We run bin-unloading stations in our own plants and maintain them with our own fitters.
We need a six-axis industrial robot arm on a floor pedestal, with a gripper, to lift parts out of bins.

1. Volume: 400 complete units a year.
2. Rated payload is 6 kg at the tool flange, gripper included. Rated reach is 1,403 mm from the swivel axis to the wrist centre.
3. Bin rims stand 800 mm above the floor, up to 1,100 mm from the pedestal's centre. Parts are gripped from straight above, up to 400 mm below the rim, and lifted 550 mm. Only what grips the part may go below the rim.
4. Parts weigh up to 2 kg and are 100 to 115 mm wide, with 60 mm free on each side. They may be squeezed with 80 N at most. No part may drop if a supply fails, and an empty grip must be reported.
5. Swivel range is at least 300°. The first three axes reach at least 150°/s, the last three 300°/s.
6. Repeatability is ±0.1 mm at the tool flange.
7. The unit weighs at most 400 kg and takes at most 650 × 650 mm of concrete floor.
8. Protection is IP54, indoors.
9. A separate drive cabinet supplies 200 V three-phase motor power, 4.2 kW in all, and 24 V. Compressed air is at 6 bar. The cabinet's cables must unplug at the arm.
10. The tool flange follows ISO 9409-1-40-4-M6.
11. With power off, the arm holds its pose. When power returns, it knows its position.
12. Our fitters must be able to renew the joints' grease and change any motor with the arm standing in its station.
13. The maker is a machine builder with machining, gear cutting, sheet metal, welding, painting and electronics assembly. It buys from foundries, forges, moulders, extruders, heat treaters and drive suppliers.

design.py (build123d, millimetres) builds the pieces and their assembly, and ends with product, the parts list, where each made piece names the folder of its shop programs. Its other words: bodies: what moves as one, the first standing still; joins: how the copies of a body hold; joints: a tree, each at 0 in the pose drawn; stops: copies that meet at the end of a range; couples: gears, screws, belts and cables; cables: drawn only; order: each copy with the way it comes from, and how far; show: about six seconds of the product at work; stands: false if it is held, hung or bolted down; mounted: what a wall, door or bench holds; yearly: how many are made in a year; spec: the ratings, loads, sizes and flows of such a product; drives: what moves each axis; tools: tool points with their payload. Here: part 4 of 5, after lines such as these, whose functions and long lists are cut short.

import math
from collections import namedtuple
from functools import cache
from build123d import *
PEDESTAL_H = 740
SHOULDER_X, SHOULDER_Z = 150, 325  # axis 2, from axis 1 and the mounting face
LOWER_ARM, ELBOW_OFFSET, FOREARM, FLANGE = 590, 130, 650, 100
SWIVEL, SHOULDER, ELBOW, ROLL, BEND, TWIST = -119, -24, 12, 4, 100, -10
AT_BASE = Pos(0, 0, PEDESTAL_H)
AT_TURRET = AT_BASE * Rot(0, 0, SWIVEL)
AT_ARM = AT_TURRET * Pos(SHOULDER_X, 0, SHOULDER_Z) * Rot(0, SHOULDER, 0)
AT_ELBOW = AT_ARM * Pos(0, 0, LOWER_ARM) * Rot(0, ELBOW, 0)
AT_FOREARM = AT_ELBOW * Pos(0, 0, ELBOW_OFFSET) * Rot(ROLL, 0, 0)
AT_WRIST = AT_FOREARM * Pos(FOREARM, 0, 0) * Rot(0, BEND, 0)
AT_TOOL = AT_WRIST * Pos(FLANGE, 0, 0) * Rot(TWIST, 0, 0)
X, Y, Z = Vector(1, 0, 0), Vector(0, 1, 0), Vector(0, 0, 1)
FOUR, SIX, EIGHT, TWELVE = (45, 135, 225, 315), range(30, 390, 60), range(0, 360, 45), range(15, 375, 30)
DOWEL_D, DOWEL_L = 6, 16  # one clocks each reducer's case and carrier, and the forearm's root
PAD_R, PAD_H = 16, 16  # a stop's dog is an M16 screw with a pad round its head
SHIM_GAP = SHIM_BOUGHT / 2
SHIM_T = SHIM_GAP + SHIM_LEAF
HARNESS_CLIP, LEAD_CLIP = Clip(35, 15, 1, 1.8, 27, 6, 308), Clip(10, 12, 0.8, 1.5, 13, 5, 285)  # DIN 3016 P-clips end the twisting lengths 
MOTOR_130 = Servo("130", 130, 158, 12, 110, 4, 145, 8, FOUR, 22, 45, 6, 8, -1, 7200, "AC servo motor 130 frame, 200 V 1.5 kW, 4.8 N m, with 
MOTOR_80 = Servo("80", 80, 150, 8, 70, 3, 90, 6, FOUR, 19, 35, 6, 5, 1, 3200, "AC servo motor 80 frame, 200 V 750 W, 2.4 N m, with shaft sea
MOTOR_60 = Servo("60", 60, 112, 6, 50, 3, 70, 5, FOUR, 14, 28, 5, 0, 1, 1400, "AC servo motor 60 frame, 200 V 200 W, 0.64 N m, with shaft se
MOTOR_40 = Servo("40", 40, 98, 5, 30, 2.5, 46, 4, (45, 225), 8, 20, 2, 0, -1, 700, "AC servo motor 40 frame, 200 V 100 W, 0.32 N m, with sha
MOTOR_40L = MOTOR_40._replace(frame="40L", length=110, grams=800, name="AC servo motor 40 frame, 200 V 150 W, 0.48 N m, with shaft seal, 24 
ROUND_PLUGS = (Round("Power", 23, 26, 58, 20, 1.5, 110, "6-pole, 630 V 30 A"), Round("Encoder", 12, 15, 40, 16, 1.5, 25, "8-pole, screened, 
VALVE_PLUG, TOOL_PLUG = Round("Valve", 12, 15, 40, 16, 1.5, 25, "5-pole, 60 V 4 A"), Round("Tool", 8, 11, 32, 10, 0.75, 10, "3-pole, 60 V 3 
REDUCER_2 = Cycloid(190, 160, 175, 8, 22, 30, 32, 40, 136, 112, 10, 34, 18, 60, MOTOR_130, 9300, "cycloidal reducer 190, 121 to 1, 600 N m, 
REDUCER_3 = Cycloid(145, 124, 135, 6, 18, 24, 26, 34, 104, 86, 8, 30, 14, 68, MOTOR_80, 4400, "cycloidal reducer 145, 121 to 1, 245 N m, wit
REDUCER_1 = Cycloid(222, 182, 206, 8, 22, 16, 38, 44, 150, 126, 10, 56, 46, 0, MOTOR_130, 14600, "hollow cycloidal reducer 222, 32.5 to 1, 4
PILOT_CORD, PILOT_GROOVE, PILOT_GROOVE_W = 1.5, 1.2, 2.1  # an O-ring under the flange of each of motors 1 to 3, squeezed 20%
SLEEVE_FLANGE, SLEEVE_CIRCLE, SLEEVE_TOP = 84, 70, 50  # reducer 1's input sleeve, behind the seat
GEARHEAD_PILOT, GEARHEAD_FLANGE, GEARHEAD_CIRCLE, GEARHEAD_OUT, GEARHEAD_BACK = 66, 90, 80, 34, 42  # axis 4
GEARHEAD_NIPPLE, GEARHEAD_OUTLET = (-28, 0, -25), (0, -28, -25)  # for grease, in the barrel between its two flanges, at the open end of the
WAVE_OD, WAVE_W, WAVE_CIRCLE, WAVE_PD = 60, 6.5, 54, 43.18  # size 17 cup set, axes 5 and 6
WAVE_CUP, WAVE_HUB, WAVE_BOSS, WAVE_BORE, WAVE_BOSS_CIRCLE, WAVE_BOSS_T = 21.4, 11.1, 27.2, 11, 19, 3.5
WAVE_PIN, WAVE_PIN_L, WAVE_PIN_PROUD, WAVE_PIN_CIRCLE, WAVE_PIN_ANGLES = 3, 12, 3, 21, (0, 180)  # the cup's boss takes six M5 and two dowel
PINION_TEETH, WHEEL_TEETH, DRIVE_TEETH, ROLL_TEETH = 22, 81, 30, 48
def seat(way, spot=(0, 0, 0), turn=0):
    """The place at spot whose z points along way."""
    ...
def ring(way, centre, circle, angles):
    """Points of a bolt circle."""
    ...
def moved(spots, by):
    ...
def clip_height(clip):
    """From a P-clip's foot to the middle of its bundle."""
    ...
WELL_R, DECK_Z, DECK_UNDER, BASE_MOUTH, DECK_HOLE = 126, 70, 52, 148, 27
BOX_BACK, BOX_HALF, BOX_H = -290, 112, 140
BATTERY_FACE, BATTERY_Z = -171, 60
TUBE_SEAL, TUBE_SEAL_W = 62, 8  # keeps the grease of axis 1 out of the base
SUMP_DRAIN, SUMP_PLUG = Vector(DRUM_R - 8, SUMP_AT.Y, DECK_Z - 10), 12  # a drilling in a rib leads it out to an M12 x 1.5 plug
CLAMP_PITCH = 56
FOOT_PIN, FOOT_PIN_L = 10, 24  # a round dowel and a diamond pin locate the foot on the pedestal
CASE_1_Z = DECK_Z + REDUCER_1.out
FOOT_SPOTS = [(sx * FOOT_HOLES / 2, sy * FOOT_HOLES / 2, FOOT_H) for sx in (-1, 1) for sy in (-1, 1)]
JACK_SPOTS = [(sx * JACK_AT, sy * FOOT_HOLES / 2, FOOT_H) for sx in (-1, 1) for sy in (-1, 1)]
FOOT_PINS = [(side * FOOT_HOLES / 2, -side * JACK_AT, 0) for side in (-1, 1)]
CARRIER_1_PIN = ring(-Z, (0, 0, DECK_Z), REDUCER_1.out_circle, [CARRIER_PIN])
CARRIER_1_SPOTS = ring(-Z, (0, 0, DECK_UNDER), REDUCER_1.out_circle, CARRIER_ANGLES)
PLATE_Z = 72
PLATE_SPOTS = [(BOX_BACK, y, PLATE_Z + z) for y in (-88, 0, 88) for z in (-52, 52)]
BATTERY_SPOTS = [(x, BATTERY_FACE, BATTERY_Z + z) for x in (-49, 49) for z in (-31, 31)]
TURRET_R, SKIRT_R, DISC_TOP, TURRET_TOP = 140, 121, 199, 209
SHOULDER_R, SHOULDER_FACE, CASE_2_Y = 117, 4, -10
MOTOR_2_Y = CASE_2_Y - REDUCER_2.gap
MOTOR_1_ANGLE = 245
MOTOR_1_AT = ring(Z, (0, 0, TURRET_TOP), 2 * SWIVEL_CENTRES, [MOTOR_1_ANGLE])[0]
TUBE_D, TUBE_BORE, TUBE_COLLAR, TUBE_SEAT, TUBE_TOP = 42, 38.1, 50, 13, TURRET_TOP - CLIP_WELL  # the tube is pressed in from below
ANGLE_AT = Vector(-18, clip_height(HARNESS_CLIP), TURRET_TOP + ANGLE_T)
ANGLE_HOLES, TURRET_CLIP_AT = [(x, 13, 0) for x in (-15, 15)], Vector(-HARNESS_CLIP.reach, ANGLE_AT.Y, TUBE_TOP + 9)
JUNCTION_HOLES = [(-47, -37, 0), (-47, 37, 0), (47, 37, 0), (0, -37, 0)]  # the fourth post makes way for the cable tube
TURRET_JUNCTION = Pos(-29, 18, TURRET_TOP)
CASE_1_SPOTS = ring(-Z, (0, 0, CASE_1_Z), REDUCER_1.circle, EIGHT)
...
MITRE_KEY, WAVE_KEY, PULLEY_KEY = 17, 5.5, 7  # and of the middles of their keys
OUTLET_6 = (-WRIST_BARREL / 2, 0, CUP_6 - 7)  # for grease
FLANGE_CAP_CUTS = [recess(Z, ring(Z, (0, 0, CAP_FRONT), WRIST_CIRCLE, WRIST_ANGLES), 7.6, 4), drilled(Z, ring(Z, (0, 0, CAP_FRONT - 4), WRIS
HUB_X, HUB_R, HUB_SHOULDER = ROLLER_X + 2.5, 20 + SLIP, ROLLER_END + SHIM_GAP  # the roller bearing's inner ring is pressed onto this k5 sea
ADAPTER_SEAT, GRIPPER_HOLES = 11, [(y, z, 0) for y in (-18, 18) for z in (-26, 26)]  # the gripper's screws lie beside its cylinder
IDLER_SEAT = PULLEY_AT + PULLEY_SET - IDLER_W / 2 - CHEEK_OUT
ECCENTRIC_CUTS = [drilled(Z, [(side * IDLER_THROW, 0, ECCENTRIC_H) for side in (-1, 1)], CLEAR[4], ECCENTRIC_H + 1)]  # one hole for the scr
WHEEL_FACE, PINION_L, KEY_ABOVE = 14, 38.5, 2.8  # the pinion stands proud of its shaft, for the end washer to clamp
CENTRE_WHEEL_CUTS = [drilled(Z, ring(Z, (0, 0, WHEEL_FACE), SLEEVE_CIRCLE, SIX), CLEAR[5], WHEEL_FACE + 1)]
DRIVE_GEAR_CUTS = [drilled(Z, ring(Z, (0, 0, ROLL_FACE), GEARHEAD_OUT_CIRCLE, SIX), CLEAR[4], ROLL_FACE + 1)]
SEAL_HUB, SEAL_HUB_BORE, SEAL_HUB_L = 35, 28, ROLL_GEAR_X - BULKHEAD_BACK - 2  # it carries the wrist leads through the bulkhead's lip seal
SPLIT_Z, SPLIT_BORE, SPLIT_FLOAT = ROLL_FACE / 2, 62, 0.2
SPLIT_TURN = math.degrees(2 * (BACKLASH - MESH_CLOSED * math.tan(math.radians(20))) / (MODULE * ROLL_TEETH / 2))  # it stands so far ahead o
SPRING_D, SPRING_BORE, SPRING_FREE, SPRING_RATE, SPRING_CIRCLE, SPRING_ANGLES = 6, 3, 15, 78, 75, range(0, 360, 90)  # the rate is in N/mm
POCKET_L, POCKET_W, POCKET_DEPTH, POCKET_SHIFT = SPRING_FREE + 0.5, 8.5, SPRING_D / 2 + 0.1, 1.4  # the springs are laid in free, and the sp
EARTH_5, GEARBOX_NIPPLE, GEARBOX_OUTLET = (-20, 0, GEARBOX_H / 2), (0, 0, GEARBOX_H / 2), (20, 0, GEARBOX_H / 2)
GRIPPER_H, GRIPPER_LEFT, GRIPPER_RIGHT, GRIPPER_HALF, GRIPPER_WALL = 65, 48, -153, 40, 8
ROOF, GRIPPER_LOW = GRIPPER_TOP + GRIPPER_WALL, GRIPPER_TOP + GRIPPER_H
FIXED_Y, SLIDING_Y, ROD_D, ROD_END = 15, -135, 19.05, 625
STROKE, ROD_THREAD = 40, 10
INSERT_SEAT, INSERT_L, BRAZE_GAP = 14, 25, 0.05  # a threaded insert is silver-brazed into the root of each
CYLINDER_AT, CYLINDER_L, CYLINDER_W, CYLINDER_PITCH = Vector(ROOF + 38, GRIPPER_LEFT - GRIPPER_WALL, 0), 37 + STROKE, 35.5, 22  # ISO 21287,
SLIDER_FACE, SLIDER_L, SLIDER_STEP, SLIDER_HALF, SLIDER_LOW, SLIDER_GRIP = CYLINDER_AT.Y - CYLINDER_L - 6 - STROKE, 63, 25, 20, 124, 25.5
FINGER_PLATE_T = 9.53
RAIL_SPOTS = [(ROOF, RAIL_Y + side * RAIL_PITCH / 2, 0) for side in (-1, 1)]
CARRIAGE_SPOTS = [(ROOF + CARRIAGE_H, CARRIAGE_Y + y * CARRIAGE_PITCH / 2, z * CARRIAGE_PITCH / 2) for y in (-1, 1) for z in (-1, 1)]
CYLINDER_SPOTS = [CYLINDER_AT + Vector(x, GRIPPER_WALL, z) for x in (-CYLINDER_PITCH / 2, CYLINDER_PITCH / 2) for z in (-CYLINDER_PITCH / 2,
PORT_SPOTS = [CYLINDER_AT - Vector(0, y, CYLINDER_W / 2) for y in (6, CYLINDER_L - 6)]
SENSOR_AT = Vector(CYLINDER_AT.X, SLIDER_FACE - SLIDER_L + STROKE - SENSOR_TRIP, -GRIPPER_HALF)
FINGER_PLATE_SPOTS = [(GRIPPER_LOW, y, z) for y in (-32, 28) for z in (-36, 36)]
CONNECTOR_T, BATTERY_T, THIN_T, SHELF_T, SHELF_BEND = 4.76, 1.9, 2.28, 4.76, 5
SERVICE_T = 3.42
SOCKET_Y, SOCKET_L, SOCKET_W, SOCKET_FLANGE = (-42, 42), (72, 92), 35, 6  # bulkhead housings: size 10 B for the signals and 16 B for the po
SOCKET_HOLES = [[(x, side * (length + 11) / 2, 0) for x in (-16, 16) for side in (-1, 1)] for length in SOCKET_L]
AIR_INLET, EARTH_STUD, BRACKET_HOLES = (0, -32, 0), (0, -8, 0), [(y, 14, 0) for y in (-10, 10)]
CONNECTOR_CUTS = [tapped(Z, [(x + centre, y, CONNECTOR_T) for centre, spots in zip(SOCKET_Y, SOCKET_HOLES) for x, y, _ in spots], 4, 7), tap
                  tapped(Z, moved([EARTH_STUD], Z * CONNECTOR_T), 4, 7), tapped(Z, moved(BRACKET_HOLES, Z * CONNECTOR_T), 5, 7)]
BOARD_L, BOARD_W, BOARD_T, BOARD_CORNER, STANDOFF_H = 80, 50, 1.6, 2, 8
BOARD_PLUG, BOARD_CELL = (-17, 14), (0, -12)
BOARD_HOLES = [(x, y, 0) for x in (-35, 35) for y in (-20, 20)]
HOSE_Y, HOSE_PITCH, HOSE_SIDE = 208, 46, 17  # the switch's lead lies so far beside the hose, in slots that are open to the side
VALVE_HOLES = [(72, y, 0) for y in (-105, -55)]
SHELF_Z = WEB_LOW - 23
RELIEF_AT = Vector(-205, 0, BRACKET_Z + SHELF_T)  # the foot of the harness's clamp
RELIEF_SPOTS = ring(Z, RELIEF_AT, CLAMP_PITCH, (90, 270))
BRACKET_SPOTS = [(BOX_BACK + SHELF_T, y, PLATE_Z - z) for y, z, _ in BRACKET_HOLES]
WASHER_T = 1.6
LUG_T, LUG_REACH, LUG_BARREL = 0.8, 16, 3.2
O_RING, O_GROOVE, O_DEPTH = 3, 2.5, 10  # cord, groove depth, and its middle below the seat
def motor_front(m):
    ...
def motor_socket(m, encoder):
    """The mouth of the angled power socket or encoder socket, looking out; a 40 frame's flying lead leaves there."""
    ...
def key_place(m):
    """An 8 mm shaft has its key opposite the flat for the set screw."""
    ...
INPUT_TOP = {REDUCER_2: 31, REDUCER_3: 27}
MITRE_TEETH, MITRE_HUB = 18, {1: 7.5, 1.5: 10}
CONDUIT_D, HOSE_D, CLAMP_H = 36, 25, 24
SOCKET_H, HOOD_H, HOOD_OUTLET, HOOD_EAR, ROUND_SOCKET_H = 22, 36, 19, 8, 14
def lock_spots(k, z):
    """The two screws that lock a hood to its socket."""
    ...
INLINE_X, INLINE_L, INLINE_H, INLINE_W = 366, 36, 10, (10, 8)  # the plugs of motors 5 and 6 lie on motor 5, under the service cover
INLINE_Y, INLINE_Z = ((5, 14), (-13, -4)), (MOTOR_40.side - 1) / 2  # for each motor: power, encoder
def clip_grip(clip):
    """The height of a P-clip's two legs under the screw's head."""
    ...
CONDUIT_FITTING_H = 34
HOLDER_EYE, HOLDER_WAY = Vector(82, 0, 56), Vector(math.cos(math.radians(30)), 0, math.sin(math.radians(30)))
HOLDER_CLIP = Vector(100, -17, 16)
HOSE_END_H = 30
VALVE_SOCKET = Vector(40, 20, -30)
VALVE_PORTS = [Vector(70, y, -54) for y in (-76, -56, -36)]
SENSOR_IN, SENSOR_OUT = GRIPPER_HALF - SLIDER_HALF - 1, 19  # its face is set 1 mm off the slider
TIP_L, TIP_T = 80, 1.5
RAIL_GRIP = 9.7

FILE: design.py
# ---------------------------------------------------------------- placing
CARRIED = {
    "base": (AT_BASE, ()), "turret": (AT_TURRET, ("motor 1", "centre wheel", "motor 2")), "lower arm": (AT_ARM, ()), "elbow": (AT_ELBOW, ("motor 3", "motor 4", "drive gear")),
    "forearm": (AT_FOREARM, ("motor 5", "bend cross shaft", "bend input", "motor 6", "twist cross shaft", "bend idler", "twist idler")), "wrist": (AT_WRIST, ("wrist cross shaft", "twist input")), "flange": (AT_TOOL, ("finger",)),
}  # each link's frame, and the bodies that run in it
FRAMES = {body: frame for link, (frame, inner) in CARRIED.items() for body in (link, *inner)}
BOOKED = {}  # piece: [(body, place)]
JOINS, SCREWS = [], {}
CREAM, BLACK = "#e6dab4 paint", "#18181a paint"
LEADS = [plug.name for plug in ROUND_PLUGS]


def point(body, spot):
    return [round(v, 4) for v in (FRAMES[body] * Pos(spot)).position]


def direction(body, way):
    return [round(v, 7) for v in (FRAMES[body] * Pos(way)).position - FRAMES[body].position]


def book(piece, body, *places):
    """Places copies of a piece on a body, and gives their names."""
    booked = BOOKED.setdefault(piece, [])
    booked += [(body, FRAMES[body] * place) for place in places]
    return [f"{piece}-{k + 1}" for k in range(len(booked) - len(places), len(booked))]


def on(body, piece):
    """The copies of that piece on that body."""
    return [f"{piece}-{k + 1}" for k, (carrier, _) in enumerate(BOOKED[piece]) if carrier == body]


def copies(piece, shape):
    return [place * shape for _, place in BOOKED[piece]]


def step(names, body, way, travel):
    return [{"put": names, "from": direction(body, way), "travel": travel}]


def put(piece, body, places, way, travel, join=None):
    """One step of the assembly; join is (the copy that holds these, how)."""
    names = book(piece, body, *places)
    JOINS.extend([name, *join] for name in names if join)
    return step(names, body, way, travel)


def unit(parts, way, travel):
    """The parts (piece, body, place) of one bought unit, fitted together."""
    return step([name for part in parts for name in book(*part)], parts[0][1], way, travel)


def group(name, body, way, travel, *steps):
    """Built on the bench, then fitted as one."""
    return [{"group": name, "steps": sum(steps, [])}, *step(["@" + name], body, way, travel)]


def screwed(piece, body, way, spots, travel):
    return put(piece, body, [seat(way, spot) for spot in spots], way, travel)


def screws(d, length, body, way, spots, head="Cap"):
    piece = f"{head} screw M{d}x{length}"
    SCREWS[piece] = {"bought": f"{'ISO7380' if head == 'Button' else 'ISO4762'} M{d}x{length}", "finish": CREAM if head == "Painted" else "blackened steel"}
    return screwed(piece, body, way, spots, length + 2)


def axis_of(place):
    return (place * Pos(Z)).position - place.position


def holes(place, spots):
    return [(place * Pos(spot)).position for spot in spots]


def dowels(body, way, spots, holder, piece="Dowel", deep=DOWEL_L / 2, pilot=(0, 0, 0)):
    """Dowels pressed so deep into the face that the spots lie on; the flats of each are turned toward the pilot's axis."""
    places = [Location(Plane(origin=Vector(spot) - way * deep, x_dir=way.cross(Vector(spot) - Vector(pilot)).cross(way), z_dir=way)) for spot in spots]
    return put(piece, body, places, way, deep + 4, (holder, "press"))


def feather(width, body, place):
    return put(f"Key {width}", body, [place], axis_of(place * seat(X)), 10)


def hub(piece, body, place, travel, screw_at, key_at=None):
    """A gear or pulley pushed on over its key, and kept there by a set screw on the flat; a motor brings its own key."""
    key = feather(HUB_KEY, body, place * Rot(0, 0, 180) * Pos(HUB_KEY_SEAT, 0, key_at)) if key_at else []
    screw = place * seat(X, (SHAFT_FLAT + 4, 0, screw_at))
    return key + put(piece, body, [place], axis_of(place) * math.copysign(1, travel), abs(travel)) + put("Set screw", body, [screw], axis_of(screw), 10)


def bearing(size, outer, inner, place, way, travel):
    balls = [(f"Bearing {size} balls", outer, place)] if size in ("6806", "6812", "7912") else []
    turned_in = FRAMES[inner].inverse() * FRAMES[outer] * place
    return unit([(f"Bearing {size} outer ring", outer, place), (f"Bearing {size} inner ring", inner, turned_in), *balls], way, travel)


def motor(m, link, rotor, place, turn=0):
    """A motor with its key; behind a mitre gear, a spacer on the shaft's shoulder sets the depth of the mesh."""
    fixed = [(f"Motor {m.frame} {part}", link, place) for part in ("housing", "stator", "brake", "encoder")]
    rear = place * Pos(0, 0, -0.76 * m.length - m.flange)
    steps = step([name for part in fixed for name in book(*part)] + book(f"Motor {m.frame} bearing", link, place * Pos(0, 0, -m.flange), rear)
                 + book(f"Motor {m.frame} rotor", rotor, place * Rot(0, 0, turn)), link, -axis_of(place), 60)
    if m.shaft == SHAFT_D:
        steps += put("Mitre spacer", rotor, [place * Pos(0, 0, motor_front(m))], axis_of(place), m.reach)
    return steps + feather(m.key, rotor, place * Rot(0, 0, turn) * key_place(m))


def plugged(plug, link, mouth):
    return put(f"{plug.name} plug", link, [mouth], axis_of(mouth), 12)


def plugs(link, *mouths):
    """The power plug and the encoder plug in a pair of sockets."""
    return [s for plug, mouth in zip(ROUND_PLUGS, mouths) for s in plugged(plug, link, mouth)]


def motor_plugs(m, link, place):
    return plugs(link, *[place * motor_socket(m, encoder) for encoder in (0, 1)])


def pilot_ring(m, link, place):
    """The O-ring on a motor's pilot."""
    return [{"put": book(f"O-ring {m.pilot}", link, place * Pos(0, 0, PILOT_GROOVE / 2)), "in_place": "opened"}]


def motor_screws(m, length, link, place):
    return screws(m.screw, length, link, -axis_of(place), holes(place, ring(Z, (0, 0, -m.flange), m.circle, m.angles)))


def reducer(n, c, case, carrier, place, *more):
    """A cycloidal reducer with the O-ring on its pilot; place is in the frame of the case's link."""
    out = Pos(0, 0, LOWER_ARM if c is REDUCER_3 else 0) * seat(axis_of(place), (0, place.position.Y, 0 if c is REDUCER_2 else place.position.Z))
    ring_name = book(f"O-ring {c.body - 2 * O_GROOVE:g}", case, place * Pos(0, 0, -O_DEPTH))
    return unit([(f"Reducer {n} case", case, place), (f"Reducer {n} carrier", carrier, out), *more], axis_of(place), 60) + [{"put": ring_name, "in_place": "opened"}]


def geared_motor(n, c, link, place, turn, screw):
    """Motor 2 or 3 with the reducer's input gear keyed and screwed onto its shaft."""
    rotor, spot = f"motor {n}", place * Pos(0, 0, -c.gap) * Rot(0, 0, turn)
    return group(rotor, link, -Y, 110, motor(c.motor, link, rotor, spot), pilot_ring(c.motor, link, spot), put(f"Reducer {n} input gear", rotor, [place * Rot(0, 0, turn)], Y, 45),
                 screws(c.motor.thread, screw, rotor, Y, holes(place, [(0, 0, INPUT_TOP[c])]))) + motor_screws(c.motor, 20 if c is REDUCER_2 else 16, link, spot) + motor_plugs(c.motor, link, spot)


def junction(link, place, port):
    """The cover in whose four sockets the harness ends for two motors."""
    up, outlet = axis_of(place), place * seat(-X, CONDUIT_PORT)
    return group(f"{link} junction", link, up, 20, put("Junction cover", link, [place], up, 20), *[screwed(f"{kind} outlet", link, up, holes(place, spots), 10) for kind, spots in zip(LEADS, OUTLET_SPOTS)],
                 put(port, link, [outlet], axis_of(outlet), 10)) + screws(5, 55, link, up, holes(place, moved(JUNCTION_HOLES, Z * JUNCTION_SEAT)))


def outlet_mouth(place, k, encoder):
    return place * Pos(Vector(OUTLET_SPOTS[encoder][k]) + ROUND_SOCKET_H * Z)


def junction_plugs(link, place):
    return [s for k in (0, 1) for s in plugs(link, outlet_mouth(place, k, 0), outlet_mouth(place, k, 1))]


def dog(link, way, spot, head, pad):
    """The screw and the pad of an end stop."""
    steps = screws(16, 20, link, way, [spot], head)
    return steps + put(pad, link, [seat(way, spot)], way, PAD_H + 2, (steps[0]["put"][0], "press"))


def carrier_screws(d, length, spots):
    """The lower arm's screws, on hardened washers."""
    return screwed(f"Washer M{d}", "lower arm", Y, spots, 10) + screws(d, length, "lower arm", Y, moved(spots, WASHER_T * Y), "Painted")


def earthed(link, place):
    return put("Earth lug", link, [place], axis_of(place), 30) + screwed("Earth stud", link, axis_of(place), holes(place, [(0, 0, 2 * LUG_T)]), 30)


def clipped(clip, link, place, length):
    """A P-clip, and the screw that draws it shut round its bundle."""
    way = axis_of(place)
    return unit([(f"P-clip {clip.d} {part}", link, place) for part in ("band", "liner")], way, 10) + screws(clip.screw, length, link, way, holes(place, [clip_grip(clip) * Z]))


def cartridge(body, way, x, mitre):
    """A cross shaft in its two bearings and its seal, with the mitre gear inside and the pulley outside."""
    place = seat(way, (x, 0, 0))
    own = FRAMES[body].inverse() * AT_FOREARM * place
    return group(body, "forearm", way, 70, put("Cartridge", "forearm", [place], way, 50), bearing("688", "forearm", body, place * Pos(0, 0, MITRE_BACK), -way, 8),
                 put("Seal 8", "forearm", [place * seat(-Z, CROSS_SEAL_Z * Z)], way, 12, (on("forearm", "Cartridge")[-1], "press")),
                 bearing("688", "forearm", body, place * Pos(0, 0, PULLEY_AT - 5), way, 8), put("Cross shaft", body, [own], axis_of(own), 55),
                 hub(mitre, body, own, -14, MITRE_SET, MITRE_KEY), hub("Pulley", body, own * Pos(0, 0, PULLEY_AT), 16, PULLEY_SET, PULLEY_KEY)
                 ) + screws(3, 10, "forearm", way, holes(place, CARTRIDGE_CUTS[0].spots))


def idler(body, cheek):
    """A ball bearing on an eccentric, on the back of a belt; turning the eccentric before its screw is tight sets the tension."""
    way, place = axis_of(cheek), cheek * Pos(IDLER_AT)
    steps = put("Eccentric", "forearm", [place], way, 20) + bearing("6003", body, "forearm", place * Pos(0, 0, IDLER_SEAT), way, 12)
    JOINS.append([on("forearm", "Bearing 6003 inner ring")[-1], on("forearm", "Eccentric")[-1], "glue"])  # retaining compound
    return group(body, "forearm", way, 24, steps) + screws(4, 25, "forearm", way, holes(place, ECCENTRIC_CUTS[0].spots[:1]), "Button")


def wrist_motor(m, rotor, place, turn, mitre):
    way = axis_of(place)
    return group(rotor, "forearm", -way, 30, motor(m, "forearm", rotor, place, -turn - HALF_MITRE), hub(mitre, rotor, seat(-way, (GEARBOX_X, 0, 0), HALF_MITRE), -14, MITRE_SET)) + motor_screws(m, 12, "forearm", place)


def finger_rod(piece, body, root):
    """A rod with the insert brazed into its root, screwed onto its stud."""
    return group(piece.lower(), body, X, 22, put(piece, body, [seat(X, root)], X, 10), put("Rod insert", body, [seat(X, root)], -X, INSERT_L + 2, (f"{piece}-1", "solder")))


# ---------------------------------------------------------------- the robot, step by step
# Screws and studs go in with thread locker; covers, caps, plugs, motor 4's flange and the reducers' output faces lie on liquid gasket. Neither is a piece
FLOOR, HALF_MITRE = Pos(0, 0, -PEDESTAL_H), 180 / MITRE_TEETH
REDUCER_1_AT, REDUCER_2_AT, REDUCER_3_AT = seat(-Z, (0, 0, CASE_1_Z)), seat(Y, (SHOULDER_X, CASE_2_Y, SHOULDER_Z)), seat(Y, (0, CASE_3_Y, 0))
WHEEL_AT = Pos(0, 0, CASE_1_Z + SLEEVE_TOP) * Rot(0, 0, MOTOR_1_ANGLE)
PINION_TURN = MOTOR_1_ANGLE - 180 + 180 / PINION_TEETH
PINION_AT, MOTOR_1 = Pos(MOTOR_1_AT - (motor_front(MOTOR_130) + PINION_L) * Z) * Rot(0, 0, PINION_TURN), seat(-Z, MOTOR_1_AT, 180)
MOTOR_4, DRIVE_GEAR_AT = seat(X, GEARHEAD_AT - GEARHEAD_BACK * X, 180), seat(X, GEARHEAD_AT, 180 / DRIVE_TEETH - ROLL * ROLL_TEETH / DRIVE_TEETH)
MOTOR_5, MOTOR_6 = seat(X, (GEARBOX_X - GEARBOX_L / 2, 0, 0), 90), seat(-X, (GEARBOX_X + GEARBOX_L / 2, 0, 0))
PLATE_AT, BATTERY_AT = seat(-X, (BOX_BACK, 0, PLATE_Z)), seat(Y, (0, BATTERY_FACE - BATTERY_T, BATTERY_Z))
SOCKETS = [PLATE_AT * Pos(y, 0, CONNECTOR_T) * Rot(0, 0, turn) for y, turn in zip(SOCKET_Y, (0, 180))]
NOSE_AT, BEND_AT, TWIST_AT = seat(X, (0, 0, ELBOW_OFFSET)), seat(-Y, (FOREARM, 0, 0)), seat(X, (-FLANGE, 0, 0))
TWIST_SHAFT_AT, WAVE_6 = seat(X, (0, 0, 0), HALF_MITRE), seat(-X, (SPLINE_6, 0, 0), -HALF_MITRE)
EARTHS = {"base": seat(X, holes(PLATE_AT, [EARTH_STUD])[0], 45), "turret": seat(Z, EARTH_1), "elbow": seat(-X, EARTH_3), "forearm": seat(Z, Vector(EARTH_5) + GEARBOX_X * X, 225)}
BRANCHES = [seat(-Z, port, turn) for port, turn in zip(PORT_SPOTS, (90, -90))]
BELT_Y = PULLEY_AT + PULLEY_SET
ROLL_GEAR_AT = seat(X, (ROLL_GEAR_X, 0, 0))
SPRING_SEATS = [ROLL_GEAR_AT * Rot(0, 0, angle) * seat(Y, (SPRING_CIRCLE / 2, POCKET_SHIFT - POCKET_L / 2, SPLIT_Z)) for angle in SPRING_ANGLES]
CLIPS = {"turret": seat(-Y, TURRET_CLIP_AT, 180), "elbow": seat(Y, ELBOW_CLIP_AT, -90), "forearm": seat(Z, POST_AT + POST_H * Z, 90)}
VALVE_MOUTHS = seat(-Y, VALVE_OUTLET - ROUND_SOCKET_H * Y), seat(-X, VALVE_SOCKET + SHELF_Z * Z)
TOOL_MOUTH, SENSOR_MOUTH = seat(Z, TOOL_OUTLET + ROUND_SOCKET_H * Z), seat(-Z, SENSOR_AT - SENSOR_OUT * Z)
HERE = Location()

PEDESTAL_STEPS = [
    put("Floor plate", "base", [FLOOR], Z, 50),
    put("Column", "base", [FLOOR * Pos(0, 0, PLATE_T)], Z, 50, ("Floor plate-1", "weld")),
    group("pedestal head", "base", Z, 50, put("Column head", "base", [Pos(0, 0, -TOP_T - COLUMN_HEAD)], Z, 50, ("Column-1", "weld")), put("Top plate", "base", [Pos(0, 0, -TOP_T)], Z, 50, ("Column head-1", "weld"))),
    *[put("Rib", "base", [FLOOR * Rot(0, 0, angle) * Pos(COLUMN_D / 2, RIB_T / 2, PLATE_T) * Rot(90, 0, 0)], axis_of(Rot(0, 0, angle) * seat(X)), 120, ("Floor plate-1", "weld")) for angle in FOUR],
    put("Floor anchor", "base", [FLOOR * Pos(spot) for spot in ANCHOR_SPOTS], Z, 30),
    *[dowels("base", Z, [spot], "Top plate-1", piece, FOOT_PIN_L / 2) for spot, piece in zip(FOOT_PINS, ("Foot dowel", "Foot diamond pin"))],
]
JOINS += [[rib, other, "weld"] for rib in on("base", "Rib") for other in ("Column-1", "Column head-1")]  # no seam runs on the top plate once it is faced

SWIVEL_STEPS = [
    group("base unit", "base", Z, 30,
          put("Turret", "turret", [HERE], Z, 50), dowels("turret", -Z, CASE_1_PIN, "Turret-1"),
          put("Cable tube", "turret", [Pos(0, 0, TUBE_TOP)], -Z, 90, ("Turret-1", "press")), put("Tube bush", "turret", [seat(-Z, (0, 0, TUBE_TOP - TUBE_L))], -Z, 14, ("Cable tube-1", "press")),
          group("reducer 1", "turret", -Z, TUBE_L,
                reducer(1, REDUCER_1, "turret", "base", REDUCER_1_AT, ("Reducer 1 input sleeve", "centre wheel", REDUCER_1_AT * Rot(0, 0, -MOTOR_1_ANGLE))),
                put("Centre wheel", "centre wheel", [WHEEL_AT], Z, 20), screws(5, 20, "centre wheel", Z, holes(WHEEL_AT, CENTRE_WHEEL_CUTS[0].spots))),
          screws(8, 35, "turret", -Z, moved(CASE_1_SPOTS, -Z * REDUCER_1.flange)),
          dog("turret", -Z, DOG_AT, "Cap", "Stop pad"),
          group("foot", "base", -Z, 110, put("Base", "base", [HERE], Z, 10), put("Seal 42", "base", [Pos(0, 0, DECK_Z - TUBE_SEAL_W)], Z, 14, ("Base-1", "press")), dowels("base", Z, CARRIER_1_PIN, "Base-1")),
          screws(10, 35, "base", -Z, CARRIER_1_SPOTS)),
    *[screwed("Base washer", "base", Z, [spot], 10) + screwed("Base bolt", "base", Z, moved([spot], 3 * Z), 52) + screws(10, 20, "base", Z, [jack]) for spot, jack in zip(FOOT_SPOTS, JACK_SPOTS)],  # the M10 blank the jacking threads
    group("motor 1", "turret", Z, 60,
          motor(MOTOR_130, "turret", "motor 1", MOTOR_1, -PINION_TURN - 180), pilot_ring(MOTOR_130, "turret", MOTOR_1), put("Pinion", "motor 1", [PINION_AT], -Z, 42),
          screwed("End washer", "motor 1", -Z, [PINION_AT.position], 5), screws(8, 20, "motor 1", -Z, [PINION_AT.position - 3 * Z], "Button")),
    motor_screws(MOTOR_130, 25, "turret", MOTOR_1), motor_plugs(MOTOR_130, "turret", MOTOR_1),
    screwed("Sump plug", "base", X, [SUMP_DRAIN], 14),
    screwed("Grease nipple", "turret", Z, [NIPPLE_1, NIPPLE_2], 8), screwed("Drain plug", "turret", Y, [DRAIN_1], 10), screwed("Drain plug", "turret", -Y, [DRAIN_2], 10),
    screwed("Flush plug", "turret", PORT_2_WAY, [PORT_2], 12),
    group("battery", "base", -Y, 30,
          put("Battery cover", "base", [seat(-Y, (0, BATTERY_FACE, BATTERY_Z))], -Y, 10), put("Standoff", "base", [BATTERY_AT * Pos(spot) for spot in BOARD_HOLES], -Y, 10, ("Battery cover-1", "press")),
          put("Battery board", "base", [BATTERY_AT * Pos(0, 0, STANDOFF_H)], Y, 10), screws(3, 8, "base", Y, holes(BATTERY_AT * Pos(0, 0, STANDOFF_H + BOARD_T), BOARD_HOLES), "Button")),
    screws(4, 8, "base", -Y, moved(BATTERY_SPOTS, -Y * BATTERY_T), "Button"),
    group("connectors", "base", -X, 105,
          put("Connector plate", "base", [PLATE_AT], -X, 10),
          *[put(piece, "base", [place], -X, 16) + screws(4, 10, "base", -X, holes(place, moved(spots, SOCKET_FLANGE * Z))) for piece, place, spots in zip(("Socket", "Power socket"), SOCKETS, SOCKET_HOLES)],
          screwed("Air inlet", "base", -X, holes(PLATE_AT, CONNECTOR_CUTS[1].spots), 26), earthed("base", EARTHS["base"]),
          put("Clamp bracket", "base", [HERE], X, 10), screws(5, 10, "base", X, BRACKET_SPOTS),
          put("Conduit clamp", "base", [seat(Z, RELIEF_AT, 90)], Z, 10), screws(6, 16, "base", Z, moved(RELIEF_SPOTS, 10 * Z))),
    screws(5, 12, "base", -X, moved(PLATE_SPOTS, -X * CONNECTOR_T)),
    *[put(piece, "base", [place * Pos(0, 0, SOCKET_H)], -X, 14) + screws(5, 16, "base", -X, holes(place, lock_spots(k, SOCKET_H + HOOD_EAR))) for k, (piece, place) in enumerate(zip(("Plug hood", "Power hood"), SOCKETS))],
    group("harness clip", "turret", Z, 30, put("Clip angle", "turret", [Pos(ANGLE_AT)], Z, 10), clipped(HARNESS_CLIP, "turret", CLIPS["turret"], 8)),  # shut above the deck, then let down
    screws(5, 12, "turret", Z, moved(ANGLE_HOLES, ANGLE_AT)),
    earthed("turret", EARTHS["turret"]), junction("turret", TURRET_JUNCTION, "Conduit fitting"),
    put("Stop block", "turret", [Pos(BLOCK_AT - BLOCK_W / 2 * X)], -X, 10), screws(8, 35, "turret", -X, moved(BLOCK_SPOTS, -BLOCK_W * X)),

    junction_plugs("turret", TURRET_JUNCTION),
]

ARM_STEPS = [
    dowels("turret", Y, CASE_2_PIN, "Turret-1", pilot=REDUCER_2_AT.position),
    group("reducer 2", "turret", Y, 50, reducer(2, REDUCER_2, "turret", "lower arm", REDUCER_2_AT)),
    screws(8, 35, "turret", Y, moved(CASE_2_SPOTS, Y * REDUCER_2.flange)),
    geared_motor(2, REDUCER_2, "turret", REDUCER_2_AT, 180, 60),
    group("arm", "lower arm", Y, 50, put("Lower arm", "lower arm", [HERE], Y, 40), put("Core plug", "lower arm", [seat(-Y, spot) for spot in CORE_WINDOWS], -Y, 18, ("Lower arm-1", "press")),
          dowels("lower arm", -Y, CARRIER_2_PIN, "Lower arm-1"), dowels("lower arm", -Y, CARRIER_3_PIN, "Lower arm-1", pilot=LOWER_ARM * Z), dog("lower arm", -Y, DOG_2_AT, "Painted", "Buffer")),
    carrier_screws(10, 35, CARRIER_2_SPOTS),
    screwed("Grease nipple", "lower arm", Y, [NIPPLE_3], 8), screwed("Drain plug", "lower arm", Y, [Vector(RING_BOSS) - 14 * Y], 10), screwed("Blanking screw", "lower arm", X, [FLANK_PLUG], 10),
    group("elbow unit", "elbow", -Y, 30,
          put("Elbow housing", "elbow", [HERE], Z, 50), dowels("elbow", Y, CASE_3_PIN, "Elbow housing-1"),
          put("Seal 35", "elbow", [seat(X, (BULKHEAD_FRONT - GEAR_SEAL_W, 0, ELBOW_OFFSET))], X, 60, ("Elbow housing-1", "press")),
          group("reducer 3", "elbow", Y, 50, reducer(3, REDUCER_3, "elbow", "lower arm", REDUCER_3_AT)),
          screws(6, 30, "elbow", Y, moved(CASE_3_SPOTS, Y * REDUCER_3.flange)),
          geared_motor(3, REDUCER_3, "elbow", REDUCER_3_AT, -90, 70),
          screwed("Drain plug", "elbow", -Y, [DRAIN_3], 10), screwed("Drain plug", "elbow", X, [DRAIN_4], 10), screwed("Grease nipple", "elbow", Z, [NIPPLE_4], 8),
          screwed("Conduit fitting", "elbow", Y, [HARNESS_AT], 10), dog("elbow", Y, DOG_3_AT, "Painted", "Buffer")),
    carrier_screws(8, 30, CARRIER_3_SPOTS),
    put("Conduit clamp", "lower arm", [seat(Y, pad) for pad in CLAMP_PADS], Y, 10),
    screws(6, 20, "lower arm", Y, [spot for pad in CLAMP_PADS for spot in ring(Y, Vector(pad) + 10 * Y, CLAMP_PITCH, (0, 180))]),
]

WRIST_STEPS = [
    put("Wrist body", "wrist", [HERE], Z, 50), dowels("wrist", -Y, CUP_5_PINS, "Wrist body-1", "Cup dowel", WAVE_PIN_L - WAVE_PIN_PROUD),
    screwed("Grease nipple", "wrist", Z, [NIPPLE_5], 8), screwed("Blanking screw", "wrist", -X, [OUTLET_5], 10),
    group("twist input", "wrist", X, 50,
          put("Twist shaft", "twist input", [TWIST_SHAFT_AT], X, 10), hub("Twist wave generator", "twist input", WAVE_6, -14, WAVE_SET, WAVE_KEY), put("Retainer", "wrist", [seat(X, (RETAINER_X, 0, 0))], -X, 30),
          *[bearing("608", "wrist", "twist input", seat(X, (x, 0, 0)), -X, 28) for x in (MITRE_BACK + 7, MITRE_BACK)], hub("Mitre gear", "twist input", TWIST_SHAFT_AT, -14, MITRE_SET, MITRE_KEY)),
    screws(3, 8, "wrist", X, moved(RETAINER_SPOTS, X * THIN_T), "Button"),
    group("flange unit", "wrist", X, 20,
          put("Flange housing", "wrist", [seat(X)], X, 10), screwed("Blanking screw", "wrist", -Y, holes(seat(X), [OUTLET_6]), 10),
          put("Clamp disc", "flange", [TWIST_AT], X, 20),
          group("tool flange", "flange", X, 14, put("Tool flange", "flange", [TWIST_AT], X, 12), put("Flange shim", "flange", [TWIST_AT * Pos(0, 0, HUB_SHOULDER - SHIM_T)], -X, 10),
                bearing("roller", "wrist", "flange", seat(X, (ROLLER_X, 0, 0)), -X, 14)),
          dowels("flange", -X, ring(X, (CUP_6 - FLANGE, 0, 0), WAVE_PIN_CIRCLE, WAVE_PIN_ANGLES), "Tool flange-1", "Cup dowel", WAVE_PIN_L - WAVE_PIN_PROUD),
          put("Twist flexspline", "flange", [seat(-X, (SPLINE_6 - FLANGE, 0, 0))], -X, 30), screws(5, 16, "flange", -X, ring(X, (CUP_6 - WAVE_BOSS_T - FLANGE, 0, 0), WAVE_BOSS_CIRCLE, SIX)),
          put("Twist circular spline", "wrist", [seat(-X, (SPLINE_6, 0, 0))], -X, 12), screws(3, 12, "wrist", -X, ring(X, (SPLINE_6 - WAVE_W, 0, 0), WAVE_CIRCLE, TWELVE)),
          group("flange cap", "wrist", X, 20, put("Flange cap", "wrist", [seat(X)], X, 10), put("Seal 50", "wrist", [seat(-X, (CAP_FRONT, 0, 0))], X, 8, ("Flange cap-1", "press")))),
    screws(4, 50, "wrist", X, holes(seat(X), FLANGE_CAP_CUTS[1].spots)),
    bearing("685", "wrist", "bend input", seat(-Y, -Y * (CUP_5 - 3)), -Y, 30),
    bearing("6812", "wrist", "forearm", seat(-Y, -Y * 27), -Y, 20), put("Seal 65", "wrist", [seat(Y, -Y * WRIST_HALF)], -Y, 9, ("Wrist body-1", "press")),
    put("Bend shim", "wrist", [seat(Y, Y * (23 - SHIM_GAP))], Y, 24), bearing("6806", "wrist", "forearm", seat(Y, Y * 23), Y, 24), put("Seal 35", "wrist", [seat(-Y, Y * WRIST_HALF)], Y, 9, ("Wrist body-1", "press")),
]
JOINS += [["Bearing roller inner ring-1", "Tool flange-1", "press"]]

FOREARM_STEPS = [
    put("Forearm", "forearm", [HERE], Z, 50),
    [{"group": "wrist drive", "steps": put("Gearbox", "forearm", [Pos(GEARBOX_X, 0, 0)], Z, 10) + wrist_motor(MOTOR_40L, "motor 5", MOTOR_5, 90, "Large mitre gear") + wrist_motor(MOTOR_40, "motor 6", MOTOR_6, 0, "Mitre gear")},
     {"put": ["@wrist drive"], "path": [direction("forearm", -HATCH_SLIDE * X), direction("forearm", 75 * Z)]}],
    cartridge("bend cross shaft", -Y, GEARBOX_X, "Large mitre gear"), cartridge("twist cross shaft", Y, GEARBOX_X, "Mitre gear"),  # the two cartridges locate the gearbox before it is screwed down
    screws(4, 50, "forearm", Z, moved(GEARBOX_HOLES, Vector(GEARBOX_X, 0, GEARBOX_H / 2))),
    screwed("Grease nipple", "forearm", Z, moved([GEARBOX_NIPPLE], GEARBOX_X * X), 30), screwed("Blanking screw", "forearm", Z, moved([GEARBOX_OUTLET], GEARBOX_X * X), 36),
    earthed("forearm", EARTHS["forearm"]), screwed("Clip pillar", "forearm", Z, [POST_AT], 90), clipped(LEAD_CLIP, "forearm", CLIPS["forearm"], 10),
    *[put(f"{kind} connector", "forearm", [Pos(INLINE_X, y, INLINE_Z)], Z, 30, ("Cable tie-1", "tie")) for pair in INLINE_Y for kind, y in zip(LEADS, pair)],
    [{"put": book("Cable tie", "forearm", Pos(INLINE_X, 0, 0)), "in_place": "tied"}],
    group("wrist unit", "forearm", X, 120, *WRIST_STEPS),
    cartridge("wrist cross shaft", Y, FOREARM, "Mitre gear"),
    put("Trunnion", "forearm", [BEND_AT], -Y, 34),
    put("Bend flexspline", "wrist", [seat(-Y, -Y * SPLINE_5)], -Y, 40), screws(5, 12, "wrist", -Y, moved(CUP_5_SPOTS, -Y * WAVE_BOSS_T)),
    put("Bend circular spline", "forearm", [BEND_AT * Pos(0, 0, SPLINE_5)], -Y, 18), screws(3, 12, "forearm", -Y, holes(BEND_AT * Pos(0, 0, WAVE_W), TRUNNION_CUTS[1].spots)),
    group("bend input", "forearm", -Y, 45, put("Bend shaft", "bend input", [BEND_AT], -Y, 10), hub("Bend wave generator", "bend input", BEND_AT * seat(-Z, WAVE_5 * Z), 38, WAVE_SET, WAVE_KEY)),
    group("bend cap", "forearm", -Y, 24, put("Bend cap", "forearm", [BEND_AT], -Y, 10), bearing("688", "forearm", "bend input", BEND_AT * Pos(0, 0, CAP_BEARING), Y, 12),
          put("Seal 10", "forearm", [BEND_AT * seat(-Z, BEND_SEAL_Z * Z)], Y, 6, ("Bend cap-1", "press"))),
    screws(4, 12, "forearm", -Y, holes(BEND_AT, BEND_CAP_CUTS[0].spots)),
    hub("Pulley", "bend input", BEND_AT * Pos(0, 0, PULLEY_AT), 16, PULLEY_SET, PULLEY_KEY),
    [{"put": book("Belt", "forearm", *[seat(way, Vector(GEARBOX_X, 0, 0) + way * BELT_Y) for way in (-Y, Y)]), "in_place": "wound"}],  # each belt is wound onto its two pulleys once they are fitted
    idler("bend idler", CHEEKS[0]), idler("twist idler", CHEEKS[1]),
    *[put("Belt cover", "forearm", [seat(way, way * CHEEK_OUT)], way, 24) + screws(4, 25, "forearm", way, moved(COVER_SPOTS, way * (CHEEK_OUT + COVER_SEAT))) for way in (-Y, Y)],
    put("Service cover", "forearm", [Pos(0, 0, SERVICE_Z)], Z, 10), screws(4, 10, "forearm", Z, moved(SERVICE_SPOTS, Z * SERVICE_T), "Button"),
    dowels("forearm", -X, ROOT_PIN, "Forearm-1"),
    group("spindle", "forearm", -X, 12, put("Spindle", "forearm", [seat(X)], -X, 10), put("Cable grommet", "forearm", [seat(X, (ROOT_X - 10, 0, 0))], X, 16, ("Spindle-1", "press"))),
    screws(5, 16, "forearm", -X, holes(seat(X), SPINDLE_CUTS[1].spots)),
    group("nose", "elbow", -X, 90,
          put("Nose", "elbow", [NOSE_AT], X, 10), put("Roll shim", "elbow", [NOSE_AT * Pos(0, 0, NOSE_BACK + ROLL_W)], -X, 15),
          bearing("7912", "elbow", "forearm", NOSE_AT * Pos(0, 0, NOSE_BACK), -X, 15), bearing("7912", "elbow", "forearm", seat(-X, (ROLL_SHOULDER, 0, ELBOW_OFFSET)), X, 25),
          put("Seal 70", "elbow", [seat(-X, (NOSE_FRONT - 1, 0, ELBOW_OFFSET))], X, 10, ("Nose-1", "press"))),
    group("roll gear", "forearm", -X, 16,
          put("Roll gear", "forearm", [ROLL_GEAR_AT], -X, 16), put("Die spring", "forearm", SPRING_SEATS, -X, 12), put("Split gear", "forearm", [ROLL_GEAR_AT * Rot(0, 0, SPLIT_TURN)], -X, 28),
          screwed("Shoulder screw", "forearm", -X, ring(X, ROLL_GEAR_AT.position, SPRING_CIRCLE, FOUR), 16)),
    screws(5, 25, "forearm", -X, ring(X, (ROLL_GEAR_X, 0, 0), SPINDLE_CIRCLE, SIX)),
    put("Hub bush", "forearm", [seat(-X, (ROLL_GEAR_X - SEAL_HUB_L, 0, 0))], -X, 14, ("Roll gear-1", "press")),
]
JOINS += [["Cable tie-1", "Motor 40L housing-1", "tie"], *[[race, "Nose-1", "press"] for race in on("elbow", "Bearing 7912 outer ring")]]  # N7 seats; the inner rings slide, and take the preload

ROLL_STEPS = [
    group("forearm unit", "elbow", X, 65, *FOREARM_STEPS),
    *[screws(5, 20, "elbow", X, [spot], "Painted") for spot in holes(NOSE_AT, NOSE_CUTS[0].spots)],
    group("gearhead", "elbow", -X, 70,
          unit([("Gearhead housing", "elbow", seat(X, GEARHEAD_AT)), ("Gearhead output", "drive gear", DRIVE_GEAR_AT), ("Gearhead input", "motor 4", seat(X, GEARHEAD_AT, 180))], X, 10),
          put("Drive gear", "drive gear", [DRIVE_GEAR_AT * Pos(0, 0, GEARHEAD_OUT)], X, 10), screws(4, 25, "drive gear", X, holes(DRIVE_GEAR_AT * Pos(0, 0, GEARHEAD_OUT), DRIVE_GEAR_CUTS[0].spots))),
    screwed("Jack screw", "elbow", -Y, [(MESH_JACK.X, GEARHEAD_AT.Y - GEARHEAD_PILOT / 2 + PLAY - JACK_L, MESH_JACK.Z)], JACK_L), screwed("Lock nut", "elbow", -Y, [MESH_JACK], 10),
    screws(5, 16, "elbow", -X, moved(GEARHEAD_SPOTS, -8 * X)),
    screwed("Grease nipple", "elbow", -Y, holes(seat(X, GEARHEAD_AT), [GEARHEAD_NIPPLE]), 8),     [{"put": book("Blanking screw", "elbow", seat(-Z, holes(seat(X, GEARHEAD_AT), [GEARHEAD_OUTLET])[0])), "path": [direction("elbow", -20 * Z), direction("elbow", -120 * Y)]}],  # in from the side, over motor 3
    group("motor 4", "elbow", -X, 40, motor(MOTOR_60, "elbow", "motor 4", MOTOR_4)), motor_screws(MOTOR_60, 16, "elbow", MOTOR_4), motor_plugs(MOTOR_60, "elbow", MOTOR_4),
    clipped(LEAD_CLIP, "elbow", CLIPS["elbow"], 10), screwed("Valve outlet", "elbow", -Y, [VALVE_OUTLET], 10), screwed("Tool outlet", "elbow", Z, [TOOL_OUTLET], 10),
    earthed("elbow", EARTHS["elbow"]), junction("elbow", ELBOW_JUNCTION, "Gland M32"), junction_plugs("elbow", ELBOW_JUNCTION),
    put("Side cover", "elbow", [seat(Y, SIDE_AT)], Y, 10), screws(4, 8, "elbow", Y, holes(seat(Y, SIDE_AT), moved(SIDE_HOLES, BATTERY_T * Z)), "Button"),
    put("Hose holder", "elbow", [Pos(HOLDER_AT)], Z, 10), screws(5, 16, "elbow", Z, ring(Z, HOLDER_AT + 8 * Z, HOLDER_PITCH, (90, 270))),
    group("valve", "elbow", X, 80, put("Valve shelf", "elbow", [HERE], Z, 10), put("Valve", "elbow", [Pos(0, 0, SHELF_Z)], -Z, 10), screws(4, 12, "elbow", Z, moved(VALVE_HOLES, Z * (SHELF_Z + SHELF_T)))),
    screws(6, 16, "elbow", X, moved(SHELF_SPOTS, X * SHELF_T)), *[plugged(VALVE_PLUG, "elbow", mouth) for mouth in VALVE_MOUTHS],
]

GRIPPER_STEPS = [
    dowels("flange", X, ring(X, (0, 0, 0), ISO_CIRCLE, [90]), "Tool flange-1"),
    put("Adapter", "flange", [seat(X)], X, 12), screws(6, 20, "flange", X, ring(X, (ADAPTER_SEAT, 0, 0), ISO_CIRCLE, FOUR)), put("Hose arm", "flange", [seat(X, (ADAPTER_T, 0, 0))], X, 16),
    group("gripper body", "flange", X, 10,
          put("Gripper body", "flange", [HERE], X, 10), unit([("Rail", "flange", HERE), ("Carriage", "finger", HERE)], X, 70), screws(4, 16, "flange", X, moved(RAIL_SPOTS[1:], X * RAIL_GRIP)),
          [{**screws(4, 16, "flange", X, moved(RAIL_SPOTS[:1], X * RAIL_GRIP))[0], "aside": {"Carriage-1": direction("finger", Y * STROKE)}}]),
    screws(6, 25, "flange", X, [(ROOF, y, z) for y, z, _ in GRIPPER_HOLES]),
    screwed("Sensor", "flange", -Z, [SENSOR_AT], 22), screwed("Sensor nut", "flange", Z, [SENSOR_AT + GRIPPER_WALL * Z], 14),
    group("cylinder", "flange", X, 70, unit([("Cylinder", "flange", HERE), ("Piston rod", "finger", seat(-Y, CYLINDER_AT))], X, 10),
          screwed("Piston stud", "finger", -Y, [(CYLINDER_AT.X, SLIDER_FACE - 10, 0)], 12), put("Slider", "finger", [HERE], -Y, 16)),
    screws(5, 16, "flange", Y, CYLINDER_SPOTS), screws(4, 30, "finger", X, moved(CARRIAGE_SPOTS, X * SLIDER_GRIP)),
    *[put(piece, "flange", [place], -Z, 28) for piece, place in zip(("Air fitting", "Check valve"), BRANCHES)],
    put("Finger plate", "flange", [seat(X, (GRIPPER_LOW, 0, 0))], X, 10), screws(4, 16, "flange", X, moved(FINGER_PLATE_SPOTS, X * FINGER_PLATE_T)),
    put("Stud", "flange", [seat(-X, (GRIPPER_LOW, FIXED_Y, 0))], X, 12), finger_rod("Fixed rod", "flange", (GRIPPER_LOW + FINGER_PLATE_T, FIXED_Y, 0)),
    put("Stud", "finger", [seat(-X, (SLIDER_LOW - 15, SLIDING_Y, 0))], X, 17), finger_rod("Sliding rod", "finger", (SLIDER_LOW, SLIDING_Y, 0)),
    *[put("Finger tip", body, [seat(X, (ROD_END, y, 0))], X, TIP_L + 2, (holder, "press")) for body, y, holder in (("flange", FIXED_Y, "Fixed rod-1"), ("finger", SLIDING_Y, "Sliding rod-1"))],
    screwed("Hose end", "flange", -X, [(ADAPTER_T, HOSE_Y, 0)], 10), screws(5, 16, "flange", -X, ring(X, (ADAPTER_T - 8, HOSE_Y, 0), HOSE_PITCH, (0, 180))),
    plugged(TOOL_PLUG, "elbow", TOOL_MOUTH), plugged(TOOL_PLUG, "flange", SENSOR_MOUTH),
]
ORDER = sum([*PEDESTAL_STEPS, *SWIVEL_STEPS, *ARM_STEPS, *ROLL_STEPS, *GRIPPER_STEPS], [])


# ---------------------------------------------------------------- cables, tubes and hoses
POWER, SIGNAL, EARTH, AIR, GREY, YELLOW = "black rubber", "#202024 plastic", "#b8c41e plastic", "#101010 plastic", "#8a8c92 plastic", "#d9a514 plastic"


def via(body, *stations):
    """Stations on one body: a spot, or (spot, heading)."""
    return [(body, Vector(point(body, s[0])), Vector(direction(body, s[1]))) if len(s) == 2 else (body, Vector(point(body, s)), None) for s in stations]


def headed(stations):
    """Where no heading is given, a cable heads from the spot before to the spot after."""
    spots = [spot for _, spot, _ in stations]
    steps = [(b - a).normalized() for a, b in zip(spots, spots[1:])]
    return [(body, spot, (heading or steps[max(k - 1, 0)] + steps[min(k, len(steps) - 1)]).normalized()) for k, (body, spot, heading) in enumerate(stations)]


def lead(d, finish, *runs):
    return {"d": d, "finish": finish, "through": [[body, list(spot), list(heading)] for body, spot, heading in headed(sum(runs, []))]}


def within(sleeve, off):
    """The stations of a lead in a bundle, conduit or hose, which is so far off the middle at the last of them."""
    stations, before = [], sleeve[-1][2]
    for body, spot, heading in sleeve[::-1]:
        off, before = off - (before + heading) * (off.dot(heading) / (1 + before.dot(heading))), heading  # it bends without twisting
        stations.insert(0, (body, spot + off, heading))
    return stations


def tail(mouth, plug, way):
    """A lead's end in the plug that sits in that mouth; way is 1 where the lead sets out, and -1 where it arrives."""
    return holes(mouth, [Z * plug.length])[0], way * axis_of(mouth)


def gripped(clip, link, way):
    """A bundle's two stations at the edges of that link's clip."""
    middle = holes(CLIPS[link], [(-clip.reach, 0, clip_height(clip))])[0]
    return via(link, *[(middle + way * side * clip.width / 2, way) for side in (-1, 1)])


def crimped(link):
    """A wire's end in the barrel of that link's earth lug."""
    return via(link, *[(spot, axis_of(EARTHS[link] * seat(-X))) for spot in holes(EARTHS[link], [(LUG_REACH + x, 0, LUG_BARREL) for x in (3, -7)])])


HOOD_X, SOCKET_BACK = BOX_BACK - CONNECTOR_T - SOCKET_H - HOOD_H - 24, BOX_BACK - CONNECTOR_T + 14
CONDUIT_START = (TURRET_JUNCTION * Pos(CONDUIT_PORT - (CONDUIT_FITTING_H - 18) * X)).position
MOTOR_2, MOTOR_3 = seat(Y, (SHOULDER_X, MOTOR_2_Y, SHOULDER_Z), 180), seat(Y, (0, MOTOR_3_Y, 0), -90)
LOW_PORT = (ELBOW_JUNCTION * Pos(CONDUIT_PORT)).position
VALVE_ENDS = moved(VALVE_PORTS, SHELF_Z * Z)
EYE, CLIP = HOLDER_AT + HOLDER_EYE, HOLDER_AT + HOLDER_CLIP
LOOP_Z, TUBE_MOUTH, IN_TUBE = 22, TUBE_TOP - TUBE_L, Vector(0, 6, 0)
TRUNK = headed(  # from the base's clamp the leads lie loose in a loop under the deck and rise through the tube to the turret's clip: 840 mm take the twist of axis 1, under 200 degrees a metre
    via("base", *[(RELIEF_AT + Vector(x, 0, CLAMP_H), X) for x in (-18, 18)], (-135, 22, 38), *[(x, y, LOOP_Z) for x, y in ((-72, 96), (32, 116), (114, 40), (106, -60))],
        ((50, -100, LOOP_Z), -X), ((0, LOOP_Z - TUBE_MOUTH, LOOP_Z), Y), ((0, 0, TUBE_MOUTH), Z)) + via("turret", ((0, 0, TURRET_TOP), Z)))
CONDUIT = headed(  # with a loop for each of axes 2 and 3
    via("turret", (CONDUIT_START, -X), (CONDUIT_START - 20 * X, -X), (-188, 62, 218), (-172, 138, 200), (-60, 158, 208), (55, 152, 190), (116, 150, 255), (132, 149, 370))
    + via("lower arm", *[(Vector(pad) + CLAMP_H * Y + Z * z, Z) for pad in CLAMP_PADS for z in (-13, 13)], (-42, 172, 525), (-82, 172, 620), (-50, 176, 715))
    + via("elbow", (10, 168, 163), (HARNESS_AT + (CONDUIT_FITTING_H + 4) * Y, -Y), (HARNESS_AT + (CONDUIT_FITTING_H - 18) * Y, -Y)))
BUNDLE = headed(via("turret", (IN_TUBE + TURRET_TOP * Z, Z), ((-40, CONDUIT_START.Y, CONDUIT_START.Z), -X)) + CONDUIT + via("elbow", (HARNESS_AT - 7 * Y, -Y)))
CHANNEL = headed(BUNDLE[-1:] + via("elbow", (51, 49, 177), ((26, 44, 183), -X)))
COIL_X, COIL_D, COIL_PITCH, COIL_TURNS = 194, 52, 11, 4
COIL = [tuple(*ring(X, (COIL_X + COIL_PITCH * angle / 360, 0, 0), COIL_D, [angle])) for angle in range(60, 360 * COIL_TURNS + 1, 60)]
WRIST_RUN = headed(  # from the elbow's clip the wrist leads run free through the spindle, and lie in a loose coil before the forearm's clip: 910 mm take the twist of axis 4, under 200 degrees a metre
    via("elbow", (-21, 42, 165), (-46, 20, 140)) + gripped(LEAD_CLIP, "elbow", X) + via("elbow", ((BULKHEAD_BACK, 0, ELBOW_OFFSET), X))
    + via("forearm", ((ROOT_X - 8, 0, 0), X), ((183, 21, 8), Vector(4, 1, 4)), *COIL, ((242, 10, 22), Vector(2, -5, 2))) + gripped(LEAD_CLIP, "forearm", X))
HOSE = headed(  # its 1.4 m last for roll and twist together; as with any long tool, the controller's tool zone keeps the hose arm off the forearm at steep bends
    via("elbow", (EYE - 24 * HOLDER_WAY, HOLDER_WAY), (EYE + 24 * HOLDER_WAY, HOLDER_WAY), (258, 4, 325), (300, 0, 450), (300, 30, 590), (335, 160, 670), (390, 280, 590), (440, 300, 400), (512, 256, 224), (580, 214, 138))
    + via("flange", ((ADAPTER_T - HOSE_END_H - 2, HOSE_Y, 0), X), ((ADAPTER_T - HOSE_END_H + 20, HOSE_Y, 0), X)))


def risen(y, z, in_tube):
    """From the back of a socket through the clamp, the loop and the cable tube, so far off the tube's middle."""
    return via("base", ((SOCKET_BACK, y, z), X)) + within(TRUNK, Vector(direction("turret", in_tube)))


def bundled(y, z, dx, dz):
    """From a socket on through the conduit and the channel into the elbow's cable room, at (dx, dz) off the bundle's middle in the port."""
    off = Vector(direction("elbow", (dx, 0, dz)))
    stations = within(BUNDLE, off)
    turn = [(body, spot, -heading) for body, spot, heading in CHANNEL[::-1]]
    return risen(y, z, (AT_TURRET.inverse() * Pos(stations[0][1])).position - TURRET_TOP * Z) + stations[1:] + [(body, spot, -heading) for body, spot, heading in within(turn, off)[-2::-1]]


def outlet_back(link, k, encoder, heading=-X):
    """A lead's end behind a socket of a junction cover, where its cores fan out."""
    place = TURRET_JUNCTION if link == "turret" else ELBOW_JUNCTION
    return via(link, (holes(place, [Vector(OUTLET_SPOTS[encoder][k]) - 11 * Z])[0], heading))


def jumper(d, link, k, encoder, m, place, *stations):
    """The lead from a socket on a junction cover to its motor, with a plug at each end."""
    mouth = outlet_mouth(TURRET_JUNCTION if link == "turret" else ELBOW_JUNCTION, k, encoder)
    return lead(d, SIGNAL if encoder else POWER, via(link, tail(mouth, ROUND_PLUGS[encoder], 1), *stations, tail(place * motor_socket(m, encoder), ROUND_PLUGS[encoder], -1)))


def through_spindle(angle, off=3.2):
    """One of the five wrist leads, which lie in a ring 10.4 across and are squeezed by their two clips of 10."""
    return within(WRIST_RUN, Vector(direction("forearm", ring(X, (0, 0, 0), 2 * off, [angle])[0])))


def inline(k, encoder, side):
    """The rear (-1) or the front (1) end of a wrist motor's connector."""
    return Vector(INLINE_X + side * INLINE_L / 2, INLINE_Y[k][encoder], INLINE_Z + INLINE_H / 2), X

def flying(k, encoder, *stations):
    """A wrist motor's own lead, from its connector."""
    mouth = (MOTOR_5 * motor_socket(MOTOR_40L, encoder), MOTOR_6 * motor_socket(MOTOR_40, encoder))[k]
    return lead(4, SIGNAL if encoder else POWER, via("forearm", inline(k, encoder, 1), *stations, (mouth.position, -axis_of(mouth))))


CABLES = [
    # from the cabinet
    lead(19, POWER, via("base", ((HOOD_X, SOCKET_Y[1], PLATE_Z + HOOD_OUTLET), -X), (-455, 36, 80), (-482, 28, 15), (-420, 20, -50), (-300, 30, -140), (-262, 70, -330), (-275, 110, -600),
                        ((-296, 240, 10 - PEDESTAL_H), Y), ((-296, 330, 10 - PEDESTAL_H), Y))),
    lead(15, POWER, via("base", ((HOOD_X, SOCKET_Y[0], PLATE_Z - HOOD_OUTLET), -X), (-428, -42, 20), (-405, -40, -40), (-300, -30, -125), (-250, 0, -330), (-290, 60, -620),
                        ((-318, 220, 8 - PEDESTAL_H), Y), ((-318, 330, 8 - PEDESTAL_H), Y))),
    # an earth wire to each link that carries motors, and the battery's lead
    lead(3, EARTH, via("base", ((SOCKET_BACK, 48, 104), X), (-266, 36, 106), (-276, 20, 101)), crimped("base")),
    lead(3, EARTH, risen(54, 96, (-15, 3, 0)), via("turret", ((-26, 0, 220), -X)), crimped("turret")),
    lead(3, EARTH, bundled(48, 96, 1.5, 9), via("elbow", (-12, 52, 165), (-40, 43, 126), (-60, 44, 108), (-57, 44, 94)), crimped("elbow")),
    lead(3, EARTH, bundled(42, 96, 2, 4), through_spindle(160, 3.7), via("forearm", (310, -20, 23), (345, -24, 25), (385, -24, 26)), crimped("forearm")),
    lead(3, SIGNAL, via("base", ((BOARD_PLUG[0], BATTERY_FACE + 15, BATTERY_Z - BOARD_PLUG[1]), Y), (-50, -122, 38), (-130, -66, 36), ((SOCKET_BACK, -54, 46), -X))),
    lead(CONDUIT_D, POWER, TRUNK[:2]), lead(HARNESS_CLIP.d, POWER, gripped(HARNESS_CLIP, "turret", Z)),  # rubber sheet is wound between and round the leads, and the clamp and the clip squeeze it by 1 mm
    # The harness is threaded with its crimp contacts bare, and they are then clicked into the sockets. To motors 1 and 2:
    lead(11, POWER, risen(33, 56, (-5.8, -10.5, 0)), outlet_back("turret", 0, 0, Vector(-3, 1, 1))),
    lead(11, POWER, risen(48, 56, (5.8, -10.5, 0)), outlet_back("turret", 1, 0, Vector(-2, 1, 1.5))),
    lead(5, SIGNAL, risen(-50, 56, (14.5, 3.5, 0)), via("turret", (-4, 30, 236)), outlet_back("turret", 0, 1, Vector(-1, 0, 1))),
    lead(5, SIGNAL, risen(-50, 66, (14, -3, 0)), via("turret", (0, 18, 242)), outlet_back("turret", 1, 1, Vector(-2, 0.5, 1))),
    jumper(11, "turret", 0, 0, MOTOR_130, MOTOR_1, (-88, -8, 380), (-168, -60, 362), (-205, -160, 328), (-166, -208, 317)),
    jumper(5, "turret", 0, 1, MOTOR_130, MOTOR_1, (-84, 26, 346), (-135, -20, 348), (-158, -125, 350), (-140, -164, 351)),
    jumper(11, "turret", 1, 0, MOTOR_130, MOTOR_2, (-20, -30, 382), (-8, -130, 384), (-6, -190, 330), (-8, -196, 255), (30, -188, 212)),
    jumper(5, "turret", 1, 1, MOTOR_130, MOTOR_2, (-39, 16, 358), (-36, -40, 380), (-24, -145, 378), (8, -212, 325), (30, -214, 268), (56, -213, 254)),
    # the conduit, and the leads in it: to motors 3 and 4
    lead(CONDUIT_D, POWER, CONDUIT),
    lead(8, POWER, bundled(34, 70, 7, 0), via("elbow", (-25, 10, 157), (-66, 2, 120)), outlet_back("elbow", 0, 0)),
    lead(5, SIGNAL, bundled(-50, 76, -4, -7), via("elbow", (-18, 42, 150), (-66, 34, 108)), outlet_back("elbow", 0, 1)),
    lead(5, POWER, bundled(44, 76, -3, 7.5), via("elbow", (-12, 18, 178), (-50, 2, 154)), outlet_back("elbow", 1, 0)),
    lead(4, SIGNAL, bundled(-36, 56, 5.5, -6.5), via("elbow", (-22, 31, 148), (-66, 33, 126)), outlet_back("elbow", 1, 1)),
    jumper(8, "elbow", 0, 0, MOTOR_80, MOTOR_3, (-210, -32, 102), (-182, -140, 105), (-80, -196, 120), (20, -222, 150), (72, -200, 168), (108, -150, 120), (102, -124, 68)),
    jumper(5, "elbow", 0, 1, MOTOR_80, MOTOR_3, (-186, 10, 76), (-170, -90, 30), (-90, -180, 15), (0, -222, 22), (58, -236, 52), (72, -205, 92), (78, -166, 68)),
